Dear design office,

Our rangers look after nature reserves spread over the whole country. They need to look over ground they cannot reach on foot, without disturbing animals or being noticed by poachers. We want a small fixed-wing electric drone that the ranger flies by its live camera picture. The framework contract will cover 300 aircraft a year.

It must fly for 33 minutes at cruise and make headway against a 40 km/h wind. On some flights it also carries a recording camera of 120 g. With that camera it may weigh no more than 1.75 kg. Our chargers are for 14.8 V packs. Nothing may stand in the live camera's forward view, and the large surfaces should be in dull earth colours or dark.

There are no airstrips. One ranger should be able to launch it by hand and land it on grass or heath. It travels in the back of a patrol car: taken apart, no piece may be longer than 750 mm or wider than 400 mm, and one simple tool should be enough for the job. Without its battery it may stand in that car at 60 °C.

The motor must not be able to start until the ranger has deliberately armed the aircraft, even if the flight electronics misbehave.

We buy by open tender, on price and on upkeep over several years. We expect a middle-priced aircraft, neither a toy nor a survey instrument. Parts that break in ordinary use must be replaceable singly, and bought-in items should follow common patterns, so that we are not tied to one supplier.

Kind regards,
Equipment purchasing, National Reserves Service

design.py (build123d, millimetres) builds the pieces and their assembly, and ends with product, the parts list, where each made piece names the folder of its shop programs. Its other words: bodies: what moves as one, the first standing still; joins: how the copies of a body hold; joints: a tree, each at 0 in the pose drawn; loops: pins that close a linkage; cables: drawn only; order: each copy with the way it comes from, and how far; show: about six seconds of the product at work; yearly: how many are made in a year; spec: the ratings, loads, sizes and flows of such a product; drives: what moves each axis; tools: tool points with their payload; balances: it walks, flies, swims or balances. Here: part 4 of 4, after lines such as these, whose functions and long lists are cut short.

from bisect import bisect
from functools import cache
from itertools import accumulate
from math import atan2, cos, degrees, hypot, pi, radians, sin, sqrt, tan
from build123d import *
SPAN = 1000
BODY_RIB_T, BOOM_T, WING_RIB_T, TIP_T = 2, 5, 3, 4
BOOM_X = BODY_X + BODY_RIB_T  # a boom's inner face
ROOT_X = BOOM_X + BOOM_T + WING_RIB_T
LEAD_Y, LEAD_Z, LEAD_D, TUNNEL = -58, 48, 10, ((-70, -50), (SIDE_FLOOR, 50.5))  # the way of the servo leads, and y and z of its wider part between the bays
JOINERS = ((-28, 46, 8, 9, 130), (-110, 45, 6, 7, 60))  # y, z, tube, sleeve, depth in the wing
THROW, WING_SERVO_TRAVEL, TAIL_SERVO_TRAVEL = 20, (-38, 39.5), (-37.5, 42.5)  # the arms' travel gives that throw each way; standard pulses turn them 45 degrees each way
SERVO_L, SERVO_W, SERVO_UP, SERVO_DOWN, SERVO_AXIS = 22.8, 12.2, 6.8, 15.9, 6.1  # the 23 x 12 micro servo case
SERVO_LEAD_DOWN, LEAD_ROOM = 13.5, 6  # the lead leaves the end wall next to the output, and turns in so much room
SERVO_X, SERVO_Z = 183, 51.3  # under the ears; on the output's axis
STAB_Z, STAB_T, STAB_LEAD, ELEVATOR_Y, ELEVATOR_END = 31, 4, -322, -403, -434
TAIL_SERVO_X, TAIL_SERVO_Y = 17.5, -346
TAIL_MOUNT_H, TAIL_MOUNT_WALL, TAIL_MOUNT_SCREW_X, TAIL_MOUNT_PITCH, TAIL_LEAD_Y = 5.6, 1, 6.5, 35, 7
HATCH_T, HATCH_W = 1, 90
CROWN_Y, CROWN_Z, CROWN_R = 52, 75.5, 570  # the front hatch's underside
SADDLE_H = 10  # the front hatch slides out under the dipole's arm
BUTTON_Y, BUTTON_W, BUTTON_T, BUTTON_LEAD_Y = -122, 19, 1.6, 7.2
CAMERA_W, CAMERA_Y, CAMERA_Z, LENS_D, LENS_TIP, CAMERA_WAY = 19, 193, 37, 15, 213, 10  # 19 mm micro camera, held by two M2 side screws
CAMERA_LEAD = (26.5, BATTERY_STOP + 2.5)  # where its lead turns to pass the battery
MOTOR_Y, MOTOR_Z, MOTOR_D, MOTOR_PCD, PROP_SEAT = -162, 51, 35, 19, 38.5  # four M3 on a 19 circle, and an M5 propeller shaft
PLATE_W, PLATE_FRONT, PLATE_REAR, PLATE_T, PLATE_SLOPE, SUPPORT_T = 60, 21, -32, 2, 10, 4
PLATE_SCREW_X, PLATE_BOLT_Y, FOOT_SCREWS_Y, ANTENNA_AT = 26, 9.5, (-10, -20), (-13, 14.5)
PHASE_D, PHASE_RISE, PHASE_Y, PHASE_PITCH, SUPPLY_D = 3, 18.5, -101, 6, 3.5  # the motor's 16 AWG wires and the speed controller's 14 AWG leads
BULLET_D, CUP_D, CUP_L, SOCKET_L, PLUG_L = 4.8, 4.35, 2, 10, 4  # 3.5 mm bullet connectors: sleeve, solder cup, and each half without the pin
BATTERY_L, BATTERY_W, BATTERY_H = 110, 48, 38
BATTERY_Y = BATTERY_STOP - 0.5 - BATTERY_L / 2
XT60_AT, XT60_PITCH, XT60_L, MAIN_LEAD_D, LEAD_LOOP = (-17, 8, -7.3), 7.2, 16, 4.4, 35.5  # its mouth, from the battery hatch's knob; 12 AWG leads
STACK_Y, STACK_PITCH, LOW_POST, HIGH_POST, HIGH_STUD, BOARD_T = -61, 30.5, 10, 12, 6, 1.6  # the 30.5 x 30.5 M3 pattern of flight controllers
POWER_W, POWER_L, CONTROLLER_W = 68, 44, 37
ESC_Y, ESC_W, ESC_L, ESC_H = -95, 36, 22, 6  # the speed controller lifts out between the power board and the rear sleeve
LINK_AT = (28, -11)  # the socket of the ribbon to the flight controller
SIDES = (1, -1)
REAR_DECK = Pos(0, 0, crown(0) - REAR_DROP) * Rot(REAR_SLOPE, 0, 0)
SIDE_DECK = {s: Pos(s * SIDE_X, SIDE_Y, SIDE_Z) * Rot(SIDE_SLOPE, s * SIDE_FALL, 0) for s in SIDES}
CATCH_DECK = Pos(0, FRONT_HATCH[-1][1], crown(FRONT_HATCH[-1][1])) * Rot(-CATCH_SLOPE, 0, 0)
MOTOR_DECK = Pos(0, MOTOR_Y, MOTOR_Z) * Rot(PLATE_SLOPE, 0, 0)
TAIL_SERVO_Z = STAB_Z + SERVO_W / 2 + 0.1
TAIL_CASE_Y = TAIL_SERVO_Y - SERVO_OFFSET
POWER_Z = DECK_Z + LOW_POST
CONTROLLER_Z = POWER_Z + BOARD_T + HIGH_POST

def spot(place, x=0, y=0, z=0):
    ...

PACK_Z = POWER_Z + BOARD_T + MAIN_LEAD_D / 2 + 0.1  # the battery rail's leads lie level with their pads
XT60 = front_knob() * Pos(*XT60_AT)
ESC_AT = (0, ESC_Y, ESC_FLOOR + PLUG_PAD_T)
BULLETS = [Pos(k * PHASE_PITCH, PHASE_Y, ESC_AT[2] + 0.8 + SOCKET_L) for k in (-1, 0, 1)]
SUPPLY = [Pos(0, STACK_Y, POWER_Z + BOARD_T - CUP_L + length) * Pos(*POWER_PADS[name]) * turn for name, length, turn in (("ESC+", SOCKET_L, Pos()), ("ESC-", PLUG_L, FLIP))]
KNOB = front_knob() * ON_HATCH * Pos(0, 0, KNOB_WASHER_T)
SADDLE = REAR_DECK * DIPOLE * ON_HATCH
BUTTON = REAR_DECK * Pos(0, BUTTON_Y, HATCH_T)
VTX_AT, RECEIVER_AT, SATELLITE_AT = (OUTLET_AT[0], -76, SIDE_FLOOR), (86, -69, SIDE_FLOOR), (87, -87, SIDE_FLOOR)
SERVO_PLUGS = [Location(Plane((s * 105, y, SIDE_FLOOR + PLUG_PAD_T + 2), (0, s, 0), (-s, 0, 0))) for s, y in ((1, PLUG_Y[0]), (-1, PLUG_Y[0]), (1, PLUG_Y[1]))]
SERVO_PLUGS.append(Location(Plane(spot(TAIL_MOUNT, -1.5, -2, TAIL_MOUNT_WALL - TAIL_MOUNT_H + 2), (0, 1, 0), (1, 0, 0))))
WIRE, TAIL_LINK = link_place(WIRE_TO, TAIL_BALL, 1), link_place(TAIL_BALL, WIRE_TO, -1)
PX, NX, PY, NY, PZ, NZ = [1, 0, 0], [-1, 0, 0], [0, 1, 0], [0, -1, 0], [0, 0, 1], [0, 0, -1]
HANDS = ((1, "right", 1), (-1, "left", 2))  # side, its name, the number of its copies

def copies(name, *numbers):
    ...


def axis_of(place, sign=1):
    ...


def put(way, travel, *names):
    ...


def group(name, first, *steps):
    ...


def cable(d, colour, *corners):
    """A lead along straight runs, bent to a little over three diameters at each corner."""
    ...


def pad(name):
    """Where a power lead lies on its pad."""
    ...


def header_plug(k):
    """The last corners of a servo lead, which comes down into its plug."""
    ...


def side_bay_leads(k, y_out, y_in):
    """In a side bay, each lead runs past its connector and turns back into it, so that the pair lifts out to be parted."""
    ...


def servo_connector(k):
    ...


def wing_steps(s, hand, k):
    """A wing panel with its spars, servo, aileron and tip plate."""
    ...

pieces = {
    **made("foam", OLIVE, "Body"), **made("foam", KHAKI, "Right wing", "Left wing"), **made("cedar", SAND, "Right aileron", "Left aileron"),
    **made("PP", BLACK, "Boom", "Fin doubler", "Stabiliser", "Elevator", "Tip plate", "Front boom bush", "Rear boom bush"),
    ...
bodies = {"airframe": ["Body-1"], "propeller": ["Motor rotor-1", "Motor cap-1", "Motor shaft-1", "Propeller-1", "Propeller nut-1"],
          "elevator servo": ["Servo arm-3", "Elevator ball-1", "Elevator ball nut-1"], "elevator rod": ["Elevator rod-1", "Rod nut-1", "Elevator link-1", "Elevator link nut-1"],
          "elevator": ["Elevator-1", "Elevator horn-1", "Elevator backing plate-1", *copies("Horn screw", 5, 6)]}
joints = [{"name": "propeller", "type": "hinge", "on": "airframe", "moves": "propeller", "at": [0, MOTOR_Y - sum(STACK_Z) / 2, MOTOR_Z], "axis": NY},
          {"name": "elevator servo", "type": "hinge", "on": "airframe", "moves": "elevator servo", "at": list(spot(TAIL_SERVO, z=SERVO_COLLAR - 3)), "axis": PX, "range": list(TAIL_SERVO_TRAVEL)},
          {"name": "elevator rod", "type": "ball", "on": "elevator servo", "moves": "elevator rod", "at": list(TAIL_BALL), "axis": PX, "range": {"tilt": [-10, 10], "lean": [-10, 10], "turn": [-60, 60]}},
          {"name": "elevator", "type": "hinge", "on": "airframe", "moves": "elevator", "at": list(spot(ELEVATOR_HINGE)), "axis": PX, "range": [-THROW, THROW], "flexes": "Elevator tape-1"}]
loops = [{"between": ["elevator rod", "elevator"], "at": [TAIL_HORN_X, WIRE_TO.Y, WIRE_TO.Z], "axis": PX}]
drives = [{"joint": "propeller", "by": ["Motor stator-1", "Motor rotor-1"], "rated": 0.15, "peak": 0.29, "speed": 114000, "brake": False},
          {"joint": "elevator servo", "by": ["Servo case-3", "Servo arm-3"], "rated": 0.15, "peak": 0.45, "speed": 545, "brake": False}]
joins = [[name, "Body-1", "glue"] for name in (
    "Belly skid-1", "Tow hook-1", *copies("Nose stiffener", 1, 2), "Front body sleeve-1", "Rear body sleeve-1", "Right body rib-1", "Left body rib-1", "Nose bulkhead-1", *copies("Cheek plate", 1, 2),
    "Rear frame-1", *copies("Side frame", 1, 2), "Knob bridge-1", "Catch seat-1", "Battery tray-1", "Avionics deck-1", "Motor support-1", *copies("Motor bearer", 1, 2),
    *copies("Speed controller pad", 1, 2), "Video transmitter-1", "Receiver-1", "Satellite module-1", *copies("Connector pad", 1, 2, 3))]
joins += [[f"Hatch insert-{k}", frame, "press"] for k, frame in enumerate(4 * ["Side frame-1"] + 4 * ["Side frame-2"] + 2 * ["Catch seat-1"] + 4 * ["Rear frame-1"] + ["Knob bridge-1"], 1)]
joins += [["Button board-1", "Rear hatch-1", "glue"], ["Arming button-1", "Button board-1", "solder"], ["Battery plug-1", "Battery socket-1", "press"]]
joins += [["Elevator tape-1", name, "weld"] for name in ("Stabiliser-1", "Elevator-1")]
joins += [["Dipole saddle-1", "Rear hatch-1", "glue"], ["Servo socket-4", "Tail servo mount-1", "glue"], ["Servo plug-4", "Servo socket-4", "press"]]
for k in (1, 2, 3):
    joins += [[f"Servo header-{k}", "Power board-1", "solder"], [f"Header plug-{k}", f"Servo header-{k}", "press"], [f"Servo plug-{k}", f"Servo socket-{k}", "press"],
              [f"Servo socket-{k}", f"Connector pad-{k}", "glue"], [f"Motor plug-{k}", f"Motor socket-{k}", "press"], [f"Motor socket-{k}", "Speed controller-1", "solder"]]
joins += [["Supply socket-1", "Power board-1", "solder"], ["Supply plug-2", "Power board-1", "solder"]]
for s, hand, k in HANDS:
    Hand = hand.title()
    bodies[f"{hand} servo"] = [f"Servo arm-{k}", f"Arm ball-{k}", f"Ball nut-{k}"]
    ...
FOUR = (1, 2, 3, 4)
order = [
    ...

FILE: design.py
    put(PZ, 50, "@motor"), put(axis_of(MOTOR_DECK), 25, *copies("Bracket screw, thread lock", *FOUR)),
    # The speed controller goes in after all that is glued around it in the body, and comes out the same way when its five bullets and the throttle's plug are pulled.
    group("speed controller", "Speed controller-1", put(PZ, 15, *copies("Motor socket", 1, 2, 3))),
    put(PZ, 50, *copies("Speed controller pad", 1, 2)), put(PZ, 50, "@speed controller"), put(PZ, 30, *copies("Motor plug", 1, 2, 3), "Supply plug-1", "Supply socket-2"),
    group("nose", "Nose bulkhead-1", put(PY, 25, "Camera-1"), put(PX, 8, "Camera screw-1"), put(NX, 8, "Camera screw-2")),
    put(PX, 20, "Cheek plate-1"), put(NX, 20, "Cheek plate-2"), put(PY, 20, "@nose"), put(PY, 40, "Nose cap-1"), put(PY, 20, *copies("Nose screw", 1, 2)),
    group("tail", "Stabiliser-1", put(NY, 20, "Elevator tape-1"), put(NY, 20, "Elevator-1"),
          put(NZ, 20, "Elevator backing plate-1"), put(PZ, 20, "Elevator horn-1"), put(PZ, 30, *copies("Horn screw", 5, 6)),
          group("tail servo", "Tail servo mount-1", *servo_connector(4), put(PZ, 30, "Servo case-3", "Servo arm-3"), put(NX, 10, *copies("Servo screw", 1, 2))),
          put(PZ, 10, *copies("Stabiliser bush", *range(1, 7))), put(NZ, 30, "@tail servo"), put(PZ, 20, *copies("Mount screw", 1, 2)),
          group("elevator linkage", "Elevator rod-1", put(list(WIRE.x_axis.direction), 20, "Elevator link nut-1"), put(list(WIRE.x_axis.direction), 15, "Elevator link-1", "Elevator ball-1")),
          put(NX, 12, "@elevator linkage"), put(PX, 4, "Rod nut-1", "Elevator ball nut-1"),
          *[step for s, hand, k in HANDS for step in (
              group(f"{hand} tail bracket", f"Tail bracket-{k}", put(PZ, 10, f"Tail insert-{k}")), put(NZ, 20, f"@{hand} tail bracket"), put(PZ, 20, *copies("Stabiliser screw", 2 * k - 1, 2 * k), f"Tail spacer-{k}"),
              put(PZ, 20, f"Tail washer-{k}"), put(PZ, 20, f"Tail bolt, nylon patch-{k}"))]),
    *[group(f"{hand} boom", f"Boom-{k}", put([-s, 0, 0], 10, f"Front boom bush-{k}", f"Rear boom bush-{k}", f"Fin doubler-{k}")) for s, hand, k in HANDS],
    put(PX, 2 * ROOT_X + 300, "Front joiner-1", "Rear joiner-1"), put(PX, 150, "@right boom"), put(NX, 40, "@tail"), put(NX, 150, "@left boom"),
    *[put([s, 0, 0], 20, *copies(name, 2 * k - 1, 2 * k)) for s, _, k in HANDS for name in ("Clamp washer", "Boom clamp screw, nylon patch", "Fin bush", "Fin screw")],
    *[step for s, hand, k in HANDS for step in (*wing_steps(s, hand, k), put([s, 0, 0], 150, f"@{hand} wing"), put(PZ, 30, f"Wing retaining screw, nylon patch-{k}"))],
    *[step for k in (1, 2, 3) for step in servo_connector(k)],
    put(PZ, 20, "Hatch catch-1"), put(axis_of(CATCH_DECK), 15, *copies("Hatch screw", 9, 10)),
    *[step for s, hand, k in HANDS for step in (
        group(f"{hand} hatch", f"Side hatch-{k}", put(axis_of(SIDE_DECK[s]), 12, f"Thumb screw-{k + 2}", f"Thumb screw stud-{k + 2}"), put(axis_of(SIDE_DECK[s], -1), 12, f"Knob nut-{k}")),
        put(PZ, 20, f"@{hand} hatch"), put(axis_of(SIDE_DECK[s]), 15, *copies("Hatch screw", *range(4 * k - 3, 4 * k + 1))))],
    group("rear hatch", "Rear hatch-1", put(PZ, 10, "Button board-1", "Dipole saddle-1"), put(PZ, 10, "Arming button-1", "Receiver antenna-1"), {"put": copies("Antenna tie", 1, 2), "in_place": "tied"}),
    put(axis_of(REAR_DECK), 25, "@rear hatch"), put(axis_of(REAR_DECK), 15, *copies("Orange hatch screw", 1, 2)),
    *[put(axis_of(REAR_DECK), 15, f"Thumb screw-{k}", f"Thumb screw stud-{k}") for k in (1, 2)],
    put(NY, 30, "Propeller-1"), put(NY, 20, "Propeller nut-1"),
    # What follows is done before each flight; the arming button is pressed last, and its lamp lights.
    {"put": ["Battery-1"], "path": [[0, -16, 0], [0, 0, 70]]}, put(list(XT60.y_axis.direction), 10, "Battery plug-1"),
    group("front hatch", "Front hatch-1", put(NZ, 10, *copies("Hatch rib", 1, 2))),
    {"put": ["@front hatch"], "turn": {"at": list(spot(CATCH_DECK)), "axis": NX, "angle": 0.6}, "path": [[0, -5, 0.95], [0, 0, 8.5], [0, 35, 0], [0, 0, 25]]},
    put(axis_of(KNOB), 15, "Knob washer-1"), put(axis_of(KNOB), 15, "Battery hatch knob-1", "Knob stud-1"),
]

# Battery rail, 14.8 V, 40 A: pack - XT60 - shunt on the power board - two bullet connectors - 50 A speed controller - three bullet connectors - motor phases; 12, 14 and 16 AWG silicone leads.
# Servo rail, 5 V, 4 A, from a converter on the power board: headers - three extension leads - plugs in the side bays - the three servos, 1.2 A each at stall.
# Avionics rail, 5 V, 2 A, from a second converter: ribbon - flight controller - camera, video transmitter, receiver and satellite module, each on a lead of its own.
# The ribbon also carries the three servo pulses and the readings of current and voltage.
# Stop: the throttle's pulses reach the speed controller only through a gate on the button board, so the motor stops whatever the flight controller does.
# Each press of the arming button flips the latch that opens this gate; it starts shut whenever the battery is plugged in.
# The latch lights the lamp and is read by the flight controller, which gives the board 3.3 V and arms only while the gate is open.
# The XT60, just under the battery hatch, isolates everything.
SOCKET_Z, PHASE_Z, ESC_TOP, FLUTE_Z = CONTROLLER_Z + 3, MOTOR_Z + PHASE_RISE, ESC_AT[2] + ESC_H, STAB_Z + STAB_T / 2
OVER_SLEEVE, THROTTLE_Z, PACK_LEADS_Y = JOINERS[1][1] + 5.3, 53.4, BATTERY_Y - BATTERY_L / 2 + 5
SERVO_END_Y, TAIL_LEAD_X = LEAD_Y - SERVO_L / 2, TAIL_SERVO_X + SERVO_LEAD_DOWN
CONTROLLER_X, CONTROLLER_REAR = CONTROLLER_W / 2, STACK_Y - CONTROLLER_W / 2
RIGHT_LEADS, LEFT_LEADS, TAIL_LEADS = side_bay_leads(0, LEAD_Y, -57), side_bay_leads(1, LEAD_Y, -55), side_bay_leads(2, LEAD_Y + 2.5, -53.5)
cables = []
for s, colour, pole in ((-1, "red", "+"), (1, "black", "-")):  # battery rail; the pack's leads loop over it
    (x, y, z), (_, behind, low) = spot(XT60, s * XT60_PITCH / 2, XT60_L), spot(XT60, 0, -XT60_L)
    start, turn, bend = XT60_AT[0] + LEAD_LOOP - s * MAIN_LEAD_D / 2, PACK_LEADS_Y + 20 - s * XT60_PITCH / 2, behind - 15
    cables += [cable(MAIN_LEAD_D, colour, (start, PACK_LEADS_Y, z), (start, turn, z), (x, turn, z), (x, y, z)),
               cable(MAIN_LEAD_D, colour, (x, behind, low), (x, bend, low), (pad("BAT" + pole)[0], bend, PACK_Z), pad("BAT" + pole))]
for colour, end, foot in (("red", spot(SUPPLY[0], z=PLUG_L), (-15, ESC_Y - 1)), ("black", spot(SUPPLY[1], z=-SOCKET_L), (-7, ESC_Y - 0.5))):  # the speed controller's leads arch over to the board
    arch = end[2] + 3.32 * SUPPLY_D
    cables.append(cable(SUPPLY_D, colour, end, (*end[:2], arch), (*foot, arch), (*foot, ESC_TOP)))
cables += [
    # motor phases: over the bracket, down the duct, under the hatch's frame and over the rear sleeve
    *[cable(PHASE_D, "black", (k * PHASE_D, MOTOR_Y - 1, PHASE_Z), (k * PHASE_D, -151.5, PHASE_Z), (k * (PHASE_D + 1), -132.5, OVER_SLEEVE), (at.position.X, PHASE_Y, OVER_SLEEVE), spot(at, z=PLUG_L))
      for k, at in enumerate(BULLETS, -1)],
    # supply, throttle and latch state between flight controller and button board, and the throttle on to the speed controller; both plug in, and loop so that the hatch can be lifted
    *[cable(1.2, "white", spot(BUTTON, x, BUTTON_LEAD_Y), (x, -114.2, THROTTLE_Z), *((*at, THROTTLE_Z) for at in loop), *end) for x, loop, end in (
        (-2, ((-2, -102.5), (26, -102.5), (26, -94), (-1, -94)), ((-1, -85, SOCKET_Z), (-1, CONTROLLER_REAR, SOCKET_Z))),
        (4, ((4, -105), (33, -105), (33, ESC_Y + 6), (14.7, ESC_Y + 6)), ((14.7, ESC_Y + 6, ESC_TOP + 3),)))],
    cable(1.2, "grey", (LINK_AT[0], STACK_Y + LINK_AT[1], POWER_Z + BOARD_T), (LINK_AT[0], STACK_Y + LINK_AT[1], SOCKET_Z), (CONTROLLER_X, STACK_Y - 9, SOCKET_Z)),  # ribbon
    cable(1.4, "yellow", (0, CAMERA_Y - 7, CAMERA_Z), (0, CAMERA_LEAD[1], CAMERA_Z), (*CAMERA_LEAD, CAMERA_Z), (CAMERA_LEAD[0], 60, CAMERA_Z), (34, 42, CAMERA_Z), (34, 14, CAMERA_Z),
          (7, -22, CAMERA_Z), (7, -36.5, CAMERA_Z), (7, -36.5, SOCKET_Z), (7, STACK_Y + CONTROLLER_X, SOCKET_Z)),  # camera
    cable(1.4, "yellow", (VTX_AT[0] + 13.5, -65.5, 44), (-32, -65.5, 44), (-25, -65.5, SOCKET_Z), (-CONTROLLER_X, -65.5, SOCKET_Z)),  # video transmitter
    cable(1.2, "black", spot(MOTOR_DECK, *ANTENNA_AT, -PLATE_T - 4), (-13, -146, 39), (-9.2, -141.5, 39), (-9.2, -112, 33), (-38, -112, 33), (-38, -95, 38), (-38, -67.5, 46), (VTX_AT[0] + 13.5, -67.5, 46)),  # video antenna
    *[cable(0.9, colour, (RECEIVER_AT[0] - 9, y, 42.7), (38, y, 42.7), (27, y, SOCKET_Z), (CONTROLLER_X, y, SOCKET_Z)) for y, colour in ((-66, "red"), (-67, "blue"))],  # receiver: supply pair and data pair
    cable(1.2, "green", (82, -79, 47.5), (82, -68, 47.5), (30, -68, SOCKET_Z), (CONTROLLER_X, -68, SOCKET_Z)),  # satellite module
    cable(1.2, "black", (RECEIVER_AT[0] - 7, -65.5, 44.7), (70, -64, 44.7), (37, -64, 44.7), (37, -64, 60), (0, -45, 60), spot(SADDLE, z=-11), spot(SADDLE, z=SADDLE_H)),  # dipole
    # servo leads to the plugs in the side bays; the elevator's plugs in under its servo, and its extension is taped to the stabiliser and lies in the slit flute of the right boom
    *[cable(1.3, "orange", *((s * x, y, z) for x, y, z in (
        (SERVO_X - SERVO_LEAD_DOWN, SERVO_END_Y - 0.8, SERVO_Z), (SERVO_X - SERVO_LEAD_DOWN, SERVO_END_Y - 5.3, SERVO_Z), (155, SERVO_END_Y - 5.3, LEAD_Z + 1), (152, LEAD_Y, LEAD_Z))), *leads[0])
      for s, leads in zip(SIDES, (RIGHT_LEADS, LEFT_LEADS))],
    cable(1.3, "orange", (TAIL_LEAD_X, TAIL_SERVO_Y + SERVO_AXIS + 0.8, TAIL_SERVO_Z), (TAIL_LEAD_X, TAIL_SERVO_Y + 11.3, TAIL_SERVO_Z), (TAIL_LEAD_X, TAIL_SERVO_Y + 11.3, TAIL_SERVO_Z + 9),
          (*spot(SERVO_PLUGS[3], z=25)[:2], TAIL_SERVO_Z + 9), spot(SERVO_PLUGS[3], z=25), spot(SERVO_PLUGS[3], z=14)),
    cable(1.3, "black", spot(SERVO_PLUGS[3], z=-8), spot(SERVO_PLUGS[3], z=-13), (3, TAIL_CASE_Y + TAIL_LEAD_Y, STAB_Z - 1.3), (56, TAIL_CASE_Y + TAIL_LEAD_Y, STAB_Z - 1.3),
          (122, -319.5, STAB_Z - 1.3), (131, -319, FLUTE_Z), (BOOM_X + BOOM_T / 2, -319, FLUTE_Z), (BOOM_X + BOOM_T / 2, LEAD_Y + 2.5, FLUTE_Z), (BOOM_X + 3, LEAD_Y + 2.5, LEAD_Z), *TAIL_LEADS[0]),
    # extension leads to the headers
    *[cable(1.3, "orange", *leads[1], (*leads[1][-1][:2], header_plug(k)[0][2]), *header_plug(k)) for k, leads in enumerate((RIGHT_LEADS, TAIL_LEADS, LEFT_LEADS))],
]

product = {
    "name": "Fixed-wing FPV drone",
    "yearly": 300,
    "balances": True,
    "pieces": pieces,
    "bodies": bodies,
    "joins": joins,
    "joints": joints,
    "loops": loops,
    "drives": drives,
    "tools": [{"on": "Front hatch-1", "at": [0, CROWN_Y, CROWN_Z + HATCH_T], "payload_kg": 0.12}],  # a recording camera on hook-and-loop tape
    "cables": cables,
    "order": order,
    "show": [{"move": {"propeller": 360, "right servo": WING_SERVO_TRAVEL[0], "left servo": WING_SERVO_TRAVEL[1]}, "seconds": 1.2},
             {"move": {"propeller": 1080, "right servo": WING_SERVO_TRAVEL[1], "left servo": WING_SERVO_TRAVEL[0]}, "seconds": 1.4},
             {"move": {"propeller": 1800, "right servo": 0, "left servo": 0, "elevator servo": TAIL_SERVO_TRAVEL[0]}, "seconds": 1.2},
             {"move": {"propeller": 2520, "elevator servo": TAIL_SERVO_TRAVEL[1]}, "seconds": 1.2},
             {"move": {"propeller": 3240, "elevator servo": 0}, "seconds": 1}],
    "spec": {"grams": 1330, "size": [SPAN + 5, None, None], "volts": 14.8, "watts": 100, "run_hours": 0.55},
}
